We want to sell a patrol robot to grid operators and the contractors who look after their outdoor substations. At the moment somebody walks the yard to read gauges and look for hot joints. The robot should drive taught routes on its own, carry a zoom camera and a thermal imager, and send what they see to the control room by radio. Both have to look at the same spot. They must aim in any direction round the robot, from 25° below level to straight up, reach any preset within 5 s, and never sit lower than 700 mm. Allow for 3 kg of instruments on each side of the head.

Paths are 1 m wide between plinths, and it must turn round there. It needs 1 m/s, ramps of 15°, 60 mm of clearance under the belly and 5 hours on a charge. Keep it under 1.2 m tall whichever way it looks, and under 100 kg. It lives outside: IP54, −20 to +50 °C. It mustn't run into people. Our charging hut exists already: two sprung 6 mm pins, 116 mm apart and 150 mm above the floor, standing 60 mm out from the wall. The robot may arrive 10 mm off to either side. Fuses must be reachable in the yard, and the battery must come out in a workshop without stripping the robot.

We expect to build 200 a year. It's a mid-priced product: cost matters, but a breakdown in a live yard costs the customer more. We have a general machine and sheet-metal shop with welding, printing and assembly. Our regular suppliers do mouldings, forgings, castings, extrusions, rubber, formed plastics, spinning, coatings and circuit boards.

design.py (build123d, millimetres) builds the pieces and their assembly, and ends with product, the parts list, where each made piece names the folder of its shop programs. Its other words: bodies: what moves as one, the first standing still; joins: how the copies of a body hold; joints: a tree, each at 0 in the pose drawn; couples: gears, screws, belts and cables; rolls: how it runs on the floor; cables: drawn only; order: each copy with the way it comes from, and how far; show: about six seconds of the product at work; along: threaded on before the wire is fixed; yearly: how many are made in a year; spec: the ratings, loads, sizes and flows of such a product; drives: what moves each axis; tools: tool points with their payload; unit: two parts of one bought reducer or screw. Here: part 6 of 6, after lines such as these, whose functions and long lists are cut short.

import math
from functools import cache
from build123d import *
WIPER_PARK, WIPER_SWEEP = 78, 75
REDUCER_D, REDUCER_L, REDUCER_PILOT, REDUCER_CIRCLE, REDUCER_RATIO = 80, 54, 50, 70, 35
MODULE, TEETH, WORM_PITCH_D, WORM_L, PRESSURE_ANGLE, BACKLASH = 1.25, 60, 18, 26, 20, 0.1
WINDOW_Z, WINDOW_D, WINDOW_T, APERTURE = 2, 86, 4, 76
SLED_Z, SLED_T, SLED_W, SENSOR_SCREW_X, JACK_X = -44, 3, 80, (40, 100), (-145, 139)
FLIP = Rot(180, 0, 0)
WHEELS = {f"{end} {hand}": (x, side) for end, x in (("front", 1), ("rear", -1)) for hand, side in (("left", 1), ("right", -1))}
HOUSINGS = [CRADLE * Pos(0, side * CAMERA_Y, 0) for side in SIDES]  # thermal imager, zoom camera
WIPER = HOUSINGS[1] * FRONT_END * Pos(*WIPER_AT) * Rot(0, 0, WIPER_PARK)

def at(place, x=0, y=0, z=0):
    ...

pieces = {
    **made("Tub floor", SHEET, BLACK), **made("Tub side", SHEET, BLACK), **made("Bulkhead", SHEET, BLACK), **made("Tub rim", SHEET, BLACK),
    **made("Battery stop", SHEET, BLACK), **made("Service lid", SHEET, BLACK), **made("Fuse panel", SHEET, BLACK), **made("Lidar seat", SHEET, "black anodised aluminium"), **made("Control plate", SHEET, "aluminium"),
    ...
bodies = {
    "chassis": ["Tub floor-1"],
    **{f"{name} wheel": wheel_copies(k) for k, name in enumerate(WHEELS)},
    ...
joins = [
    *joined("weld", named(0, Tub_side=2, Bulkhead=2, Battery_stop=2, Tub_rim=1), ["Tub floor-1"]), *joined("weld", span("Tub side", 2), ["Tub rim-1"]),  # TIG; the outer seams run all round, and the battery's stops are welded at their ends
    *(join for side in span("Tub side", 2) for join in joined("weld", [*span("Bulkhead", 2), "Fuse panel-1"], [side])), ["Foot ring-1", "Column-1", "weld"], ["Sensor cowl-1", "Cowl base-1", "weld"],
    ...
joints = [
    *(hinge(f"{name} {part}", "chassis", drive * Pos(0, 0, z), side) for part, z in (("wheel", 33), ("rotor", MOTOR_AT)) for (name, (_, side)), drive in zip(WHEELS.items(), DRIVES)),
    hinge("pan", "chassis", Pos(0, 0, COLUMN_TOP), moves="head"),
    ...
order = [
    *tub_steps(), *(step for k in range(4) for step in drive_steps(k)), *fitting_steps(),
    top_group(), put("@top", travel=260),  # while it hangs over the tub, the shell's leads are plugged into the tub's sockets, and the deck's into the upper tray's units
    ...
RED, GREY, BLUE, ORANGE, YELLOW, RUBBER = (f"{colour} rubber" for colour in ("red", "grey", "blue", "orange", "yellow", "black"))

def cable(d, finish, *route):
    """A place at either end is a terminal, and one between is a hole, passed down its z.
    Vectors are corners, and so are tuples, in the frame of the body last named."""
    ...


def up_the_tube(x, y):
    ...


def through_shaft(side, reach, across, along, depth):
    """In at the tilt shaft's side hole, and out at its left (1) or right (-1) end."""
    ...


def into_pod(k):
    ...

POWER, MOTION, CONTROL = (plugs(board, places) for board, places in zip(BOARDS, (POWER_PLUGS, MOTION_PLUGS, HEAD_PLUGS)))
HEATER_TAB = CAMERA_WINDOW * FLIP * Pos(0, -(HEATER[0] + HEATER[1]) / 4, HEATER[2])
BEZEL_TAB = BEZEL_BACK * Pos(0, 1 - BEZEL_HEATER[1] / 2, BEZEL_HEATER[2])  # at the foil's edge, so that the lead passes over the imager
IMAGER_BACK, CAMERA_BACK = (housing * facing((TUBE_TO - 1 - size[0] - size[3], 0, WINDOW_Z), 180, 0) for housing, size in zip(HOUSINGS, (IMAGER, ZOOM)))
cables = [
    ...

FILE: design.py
    # Through the tilt shaft; each lead lies in a loose loop behind it, and stays slack from one tilt stop to the other
    cable(3, BLUE, *up_the_tube(-1.5, 2), (-45, -10, 810), *through_shaft(1, 45, -1.8, 2.8, 0), IMAGER_BACK * Pos(-10, 0)),
    cable(3, BLUE, *up_the_tube(-1.5, -2), (-47, -23, 816), *through_shaft(-1, 44, -1.8, -2.6, 0.8), CAMERA_BACK * Pos(10, 0)),
    cable(2.5, RUBBER, "head", CONTROL["imager"], (-77, 20, 850), *through_shaft(1, 47, 1.8, 2.8, 0), (4, 144, 6), IMAGER_BACK),
    cable(2.5, RUBBER, "head", CONTROL["camera"] * Pos(-6, 0), (-72, -5, 851), *through_shaft(-1, 34, 1.8, -2.8, 1), (-8, -140, 7), CAMERA_BACK),
    cable(2.5, RUBBER, "head", CONTROL["camera"], (-73, 26, 830), *through_shaft(-1, 31, 3.3, 0, -2.4), (-8, -150, -29), (2, -186, -29), WIPER * Pos(0, 0, -46) * FLIP),
    cable(2, RUBBER, "head", CONTROL["camera"] * Pos(5, 0), (-30, 2, 865), *through_shaft(-1, 51, -3.6, 0, -2.4), (-10, -145, -47), *into_pod(1)),
    cable(2, GREY, "cameras", IMAGER_BACK * Pos(0, -15), (-8, 151, -37), (-7, 150, -48), *into_pod(0)),
    cable(2, RUBBER, "cameras", CAMERA_BACK * Pos(0, 15), (-6, -162, 36), HEATER_TAB),
    cable(2, RUBBER, "cameras", IMAGER_BACK * Pos(0, 15), (11, 162, 38), BEZEL_TAB),
]

WHEEL_SPEED = 3000 * 6 / REDUCER_RATIO
product = {
    "name": "Outdoor substation inspection robot",
    "yearly": 200,
    "pieces": pieces,
    "bodies": bodies,
    "joins": joins,
    "joints": joints,
    "couples": [
        *({"follows": f"{name} rotor", "drive": f"{name} wheel", "ratio": REDUCER_RATIO, "between": [f"Wheel motor rotor-{k + 1}", f"Reducer output-{k + 1}"], "unit": True} for k, name in enumerate(WHEELS)),
        *({"follows": f"{axis} worm", "drive": axis, "ratio": -TEETH, "between": [f"Worm-{k + 1}", f"Worm wheel-{k + 1}"]} for k, axis in enumerate(("pan", "tilt"))),
    ],
    "drives": [
        *({"joint": f"{name} wheel", "by": [f"Wheel motor stator-{k + 1}", f"Wheel motor rotor-{k + 1}"], "rated": 20, "peak": 45, "speed": round(WHEEL_SPEED), "brake": True} for k, name in enumerate(WHEELS)),
        {"joint": "pan", "by": ["Stepper-1", "Stepper rotor-1"], "rated": 7, "peak": 13, "speed": 60},  # the worms lock themselves
        {"joint": "tilt", "by": ["Stepper-2", "Stepper rotor-2"], "rated": 7, "peak": 13, "speed": 30},
        {"joint": "wiper", "by": ["Wiper motor-1", "Wiper shaft-1"], "rated": 0.2, "peak": 0.4, "speed": 180},
    ],
    "tools": [{"on": camera, "at": at(housing, sum(SENSOR_SCREW_X) / 2, 0, WINDOW_Z), "payload_kg": 3} for camera, housing in zip(("Thermal imager-1", "Zoom camera-1"), HOUSINGS)],  # on the optical axis, over the camera's foot
    "rolls": {"along": [1, 0, 0], "wheels": [[f"{name} wheel", f"Tyre-{k + 1}"] for k, name in enumerate(WHEELS)]},
    "cables": cables,
    "order": order,
    "show": [
        {"move": {"roll": 600}, "seconds": 1.6},
        {"move": {"pan": -70, "tilt": 40}, "seconds": 1.7},
        {"move": {"wiper": -WIPER_SWEEP}, "seconds": 0.4},
        {"move": {"wiper": 0}, "seconds": 0.4},
        {"move": {"pan": 40, "tilt": 75}, "seconds": 1.9},
        {"move": {"pan": 0, "tilt": 0, "roll": 0}, "seconds": 2.5},
    ],
    "spec": {"grams": 80000, "volts": 36, "watts": 250, "run_hours": 5, "ip": 54, "hot": {"Window heater-1": 50, "Bezel heater-1": 50}, "use": "vehicle, outdoor", "celsius": [-20, 50]},
}
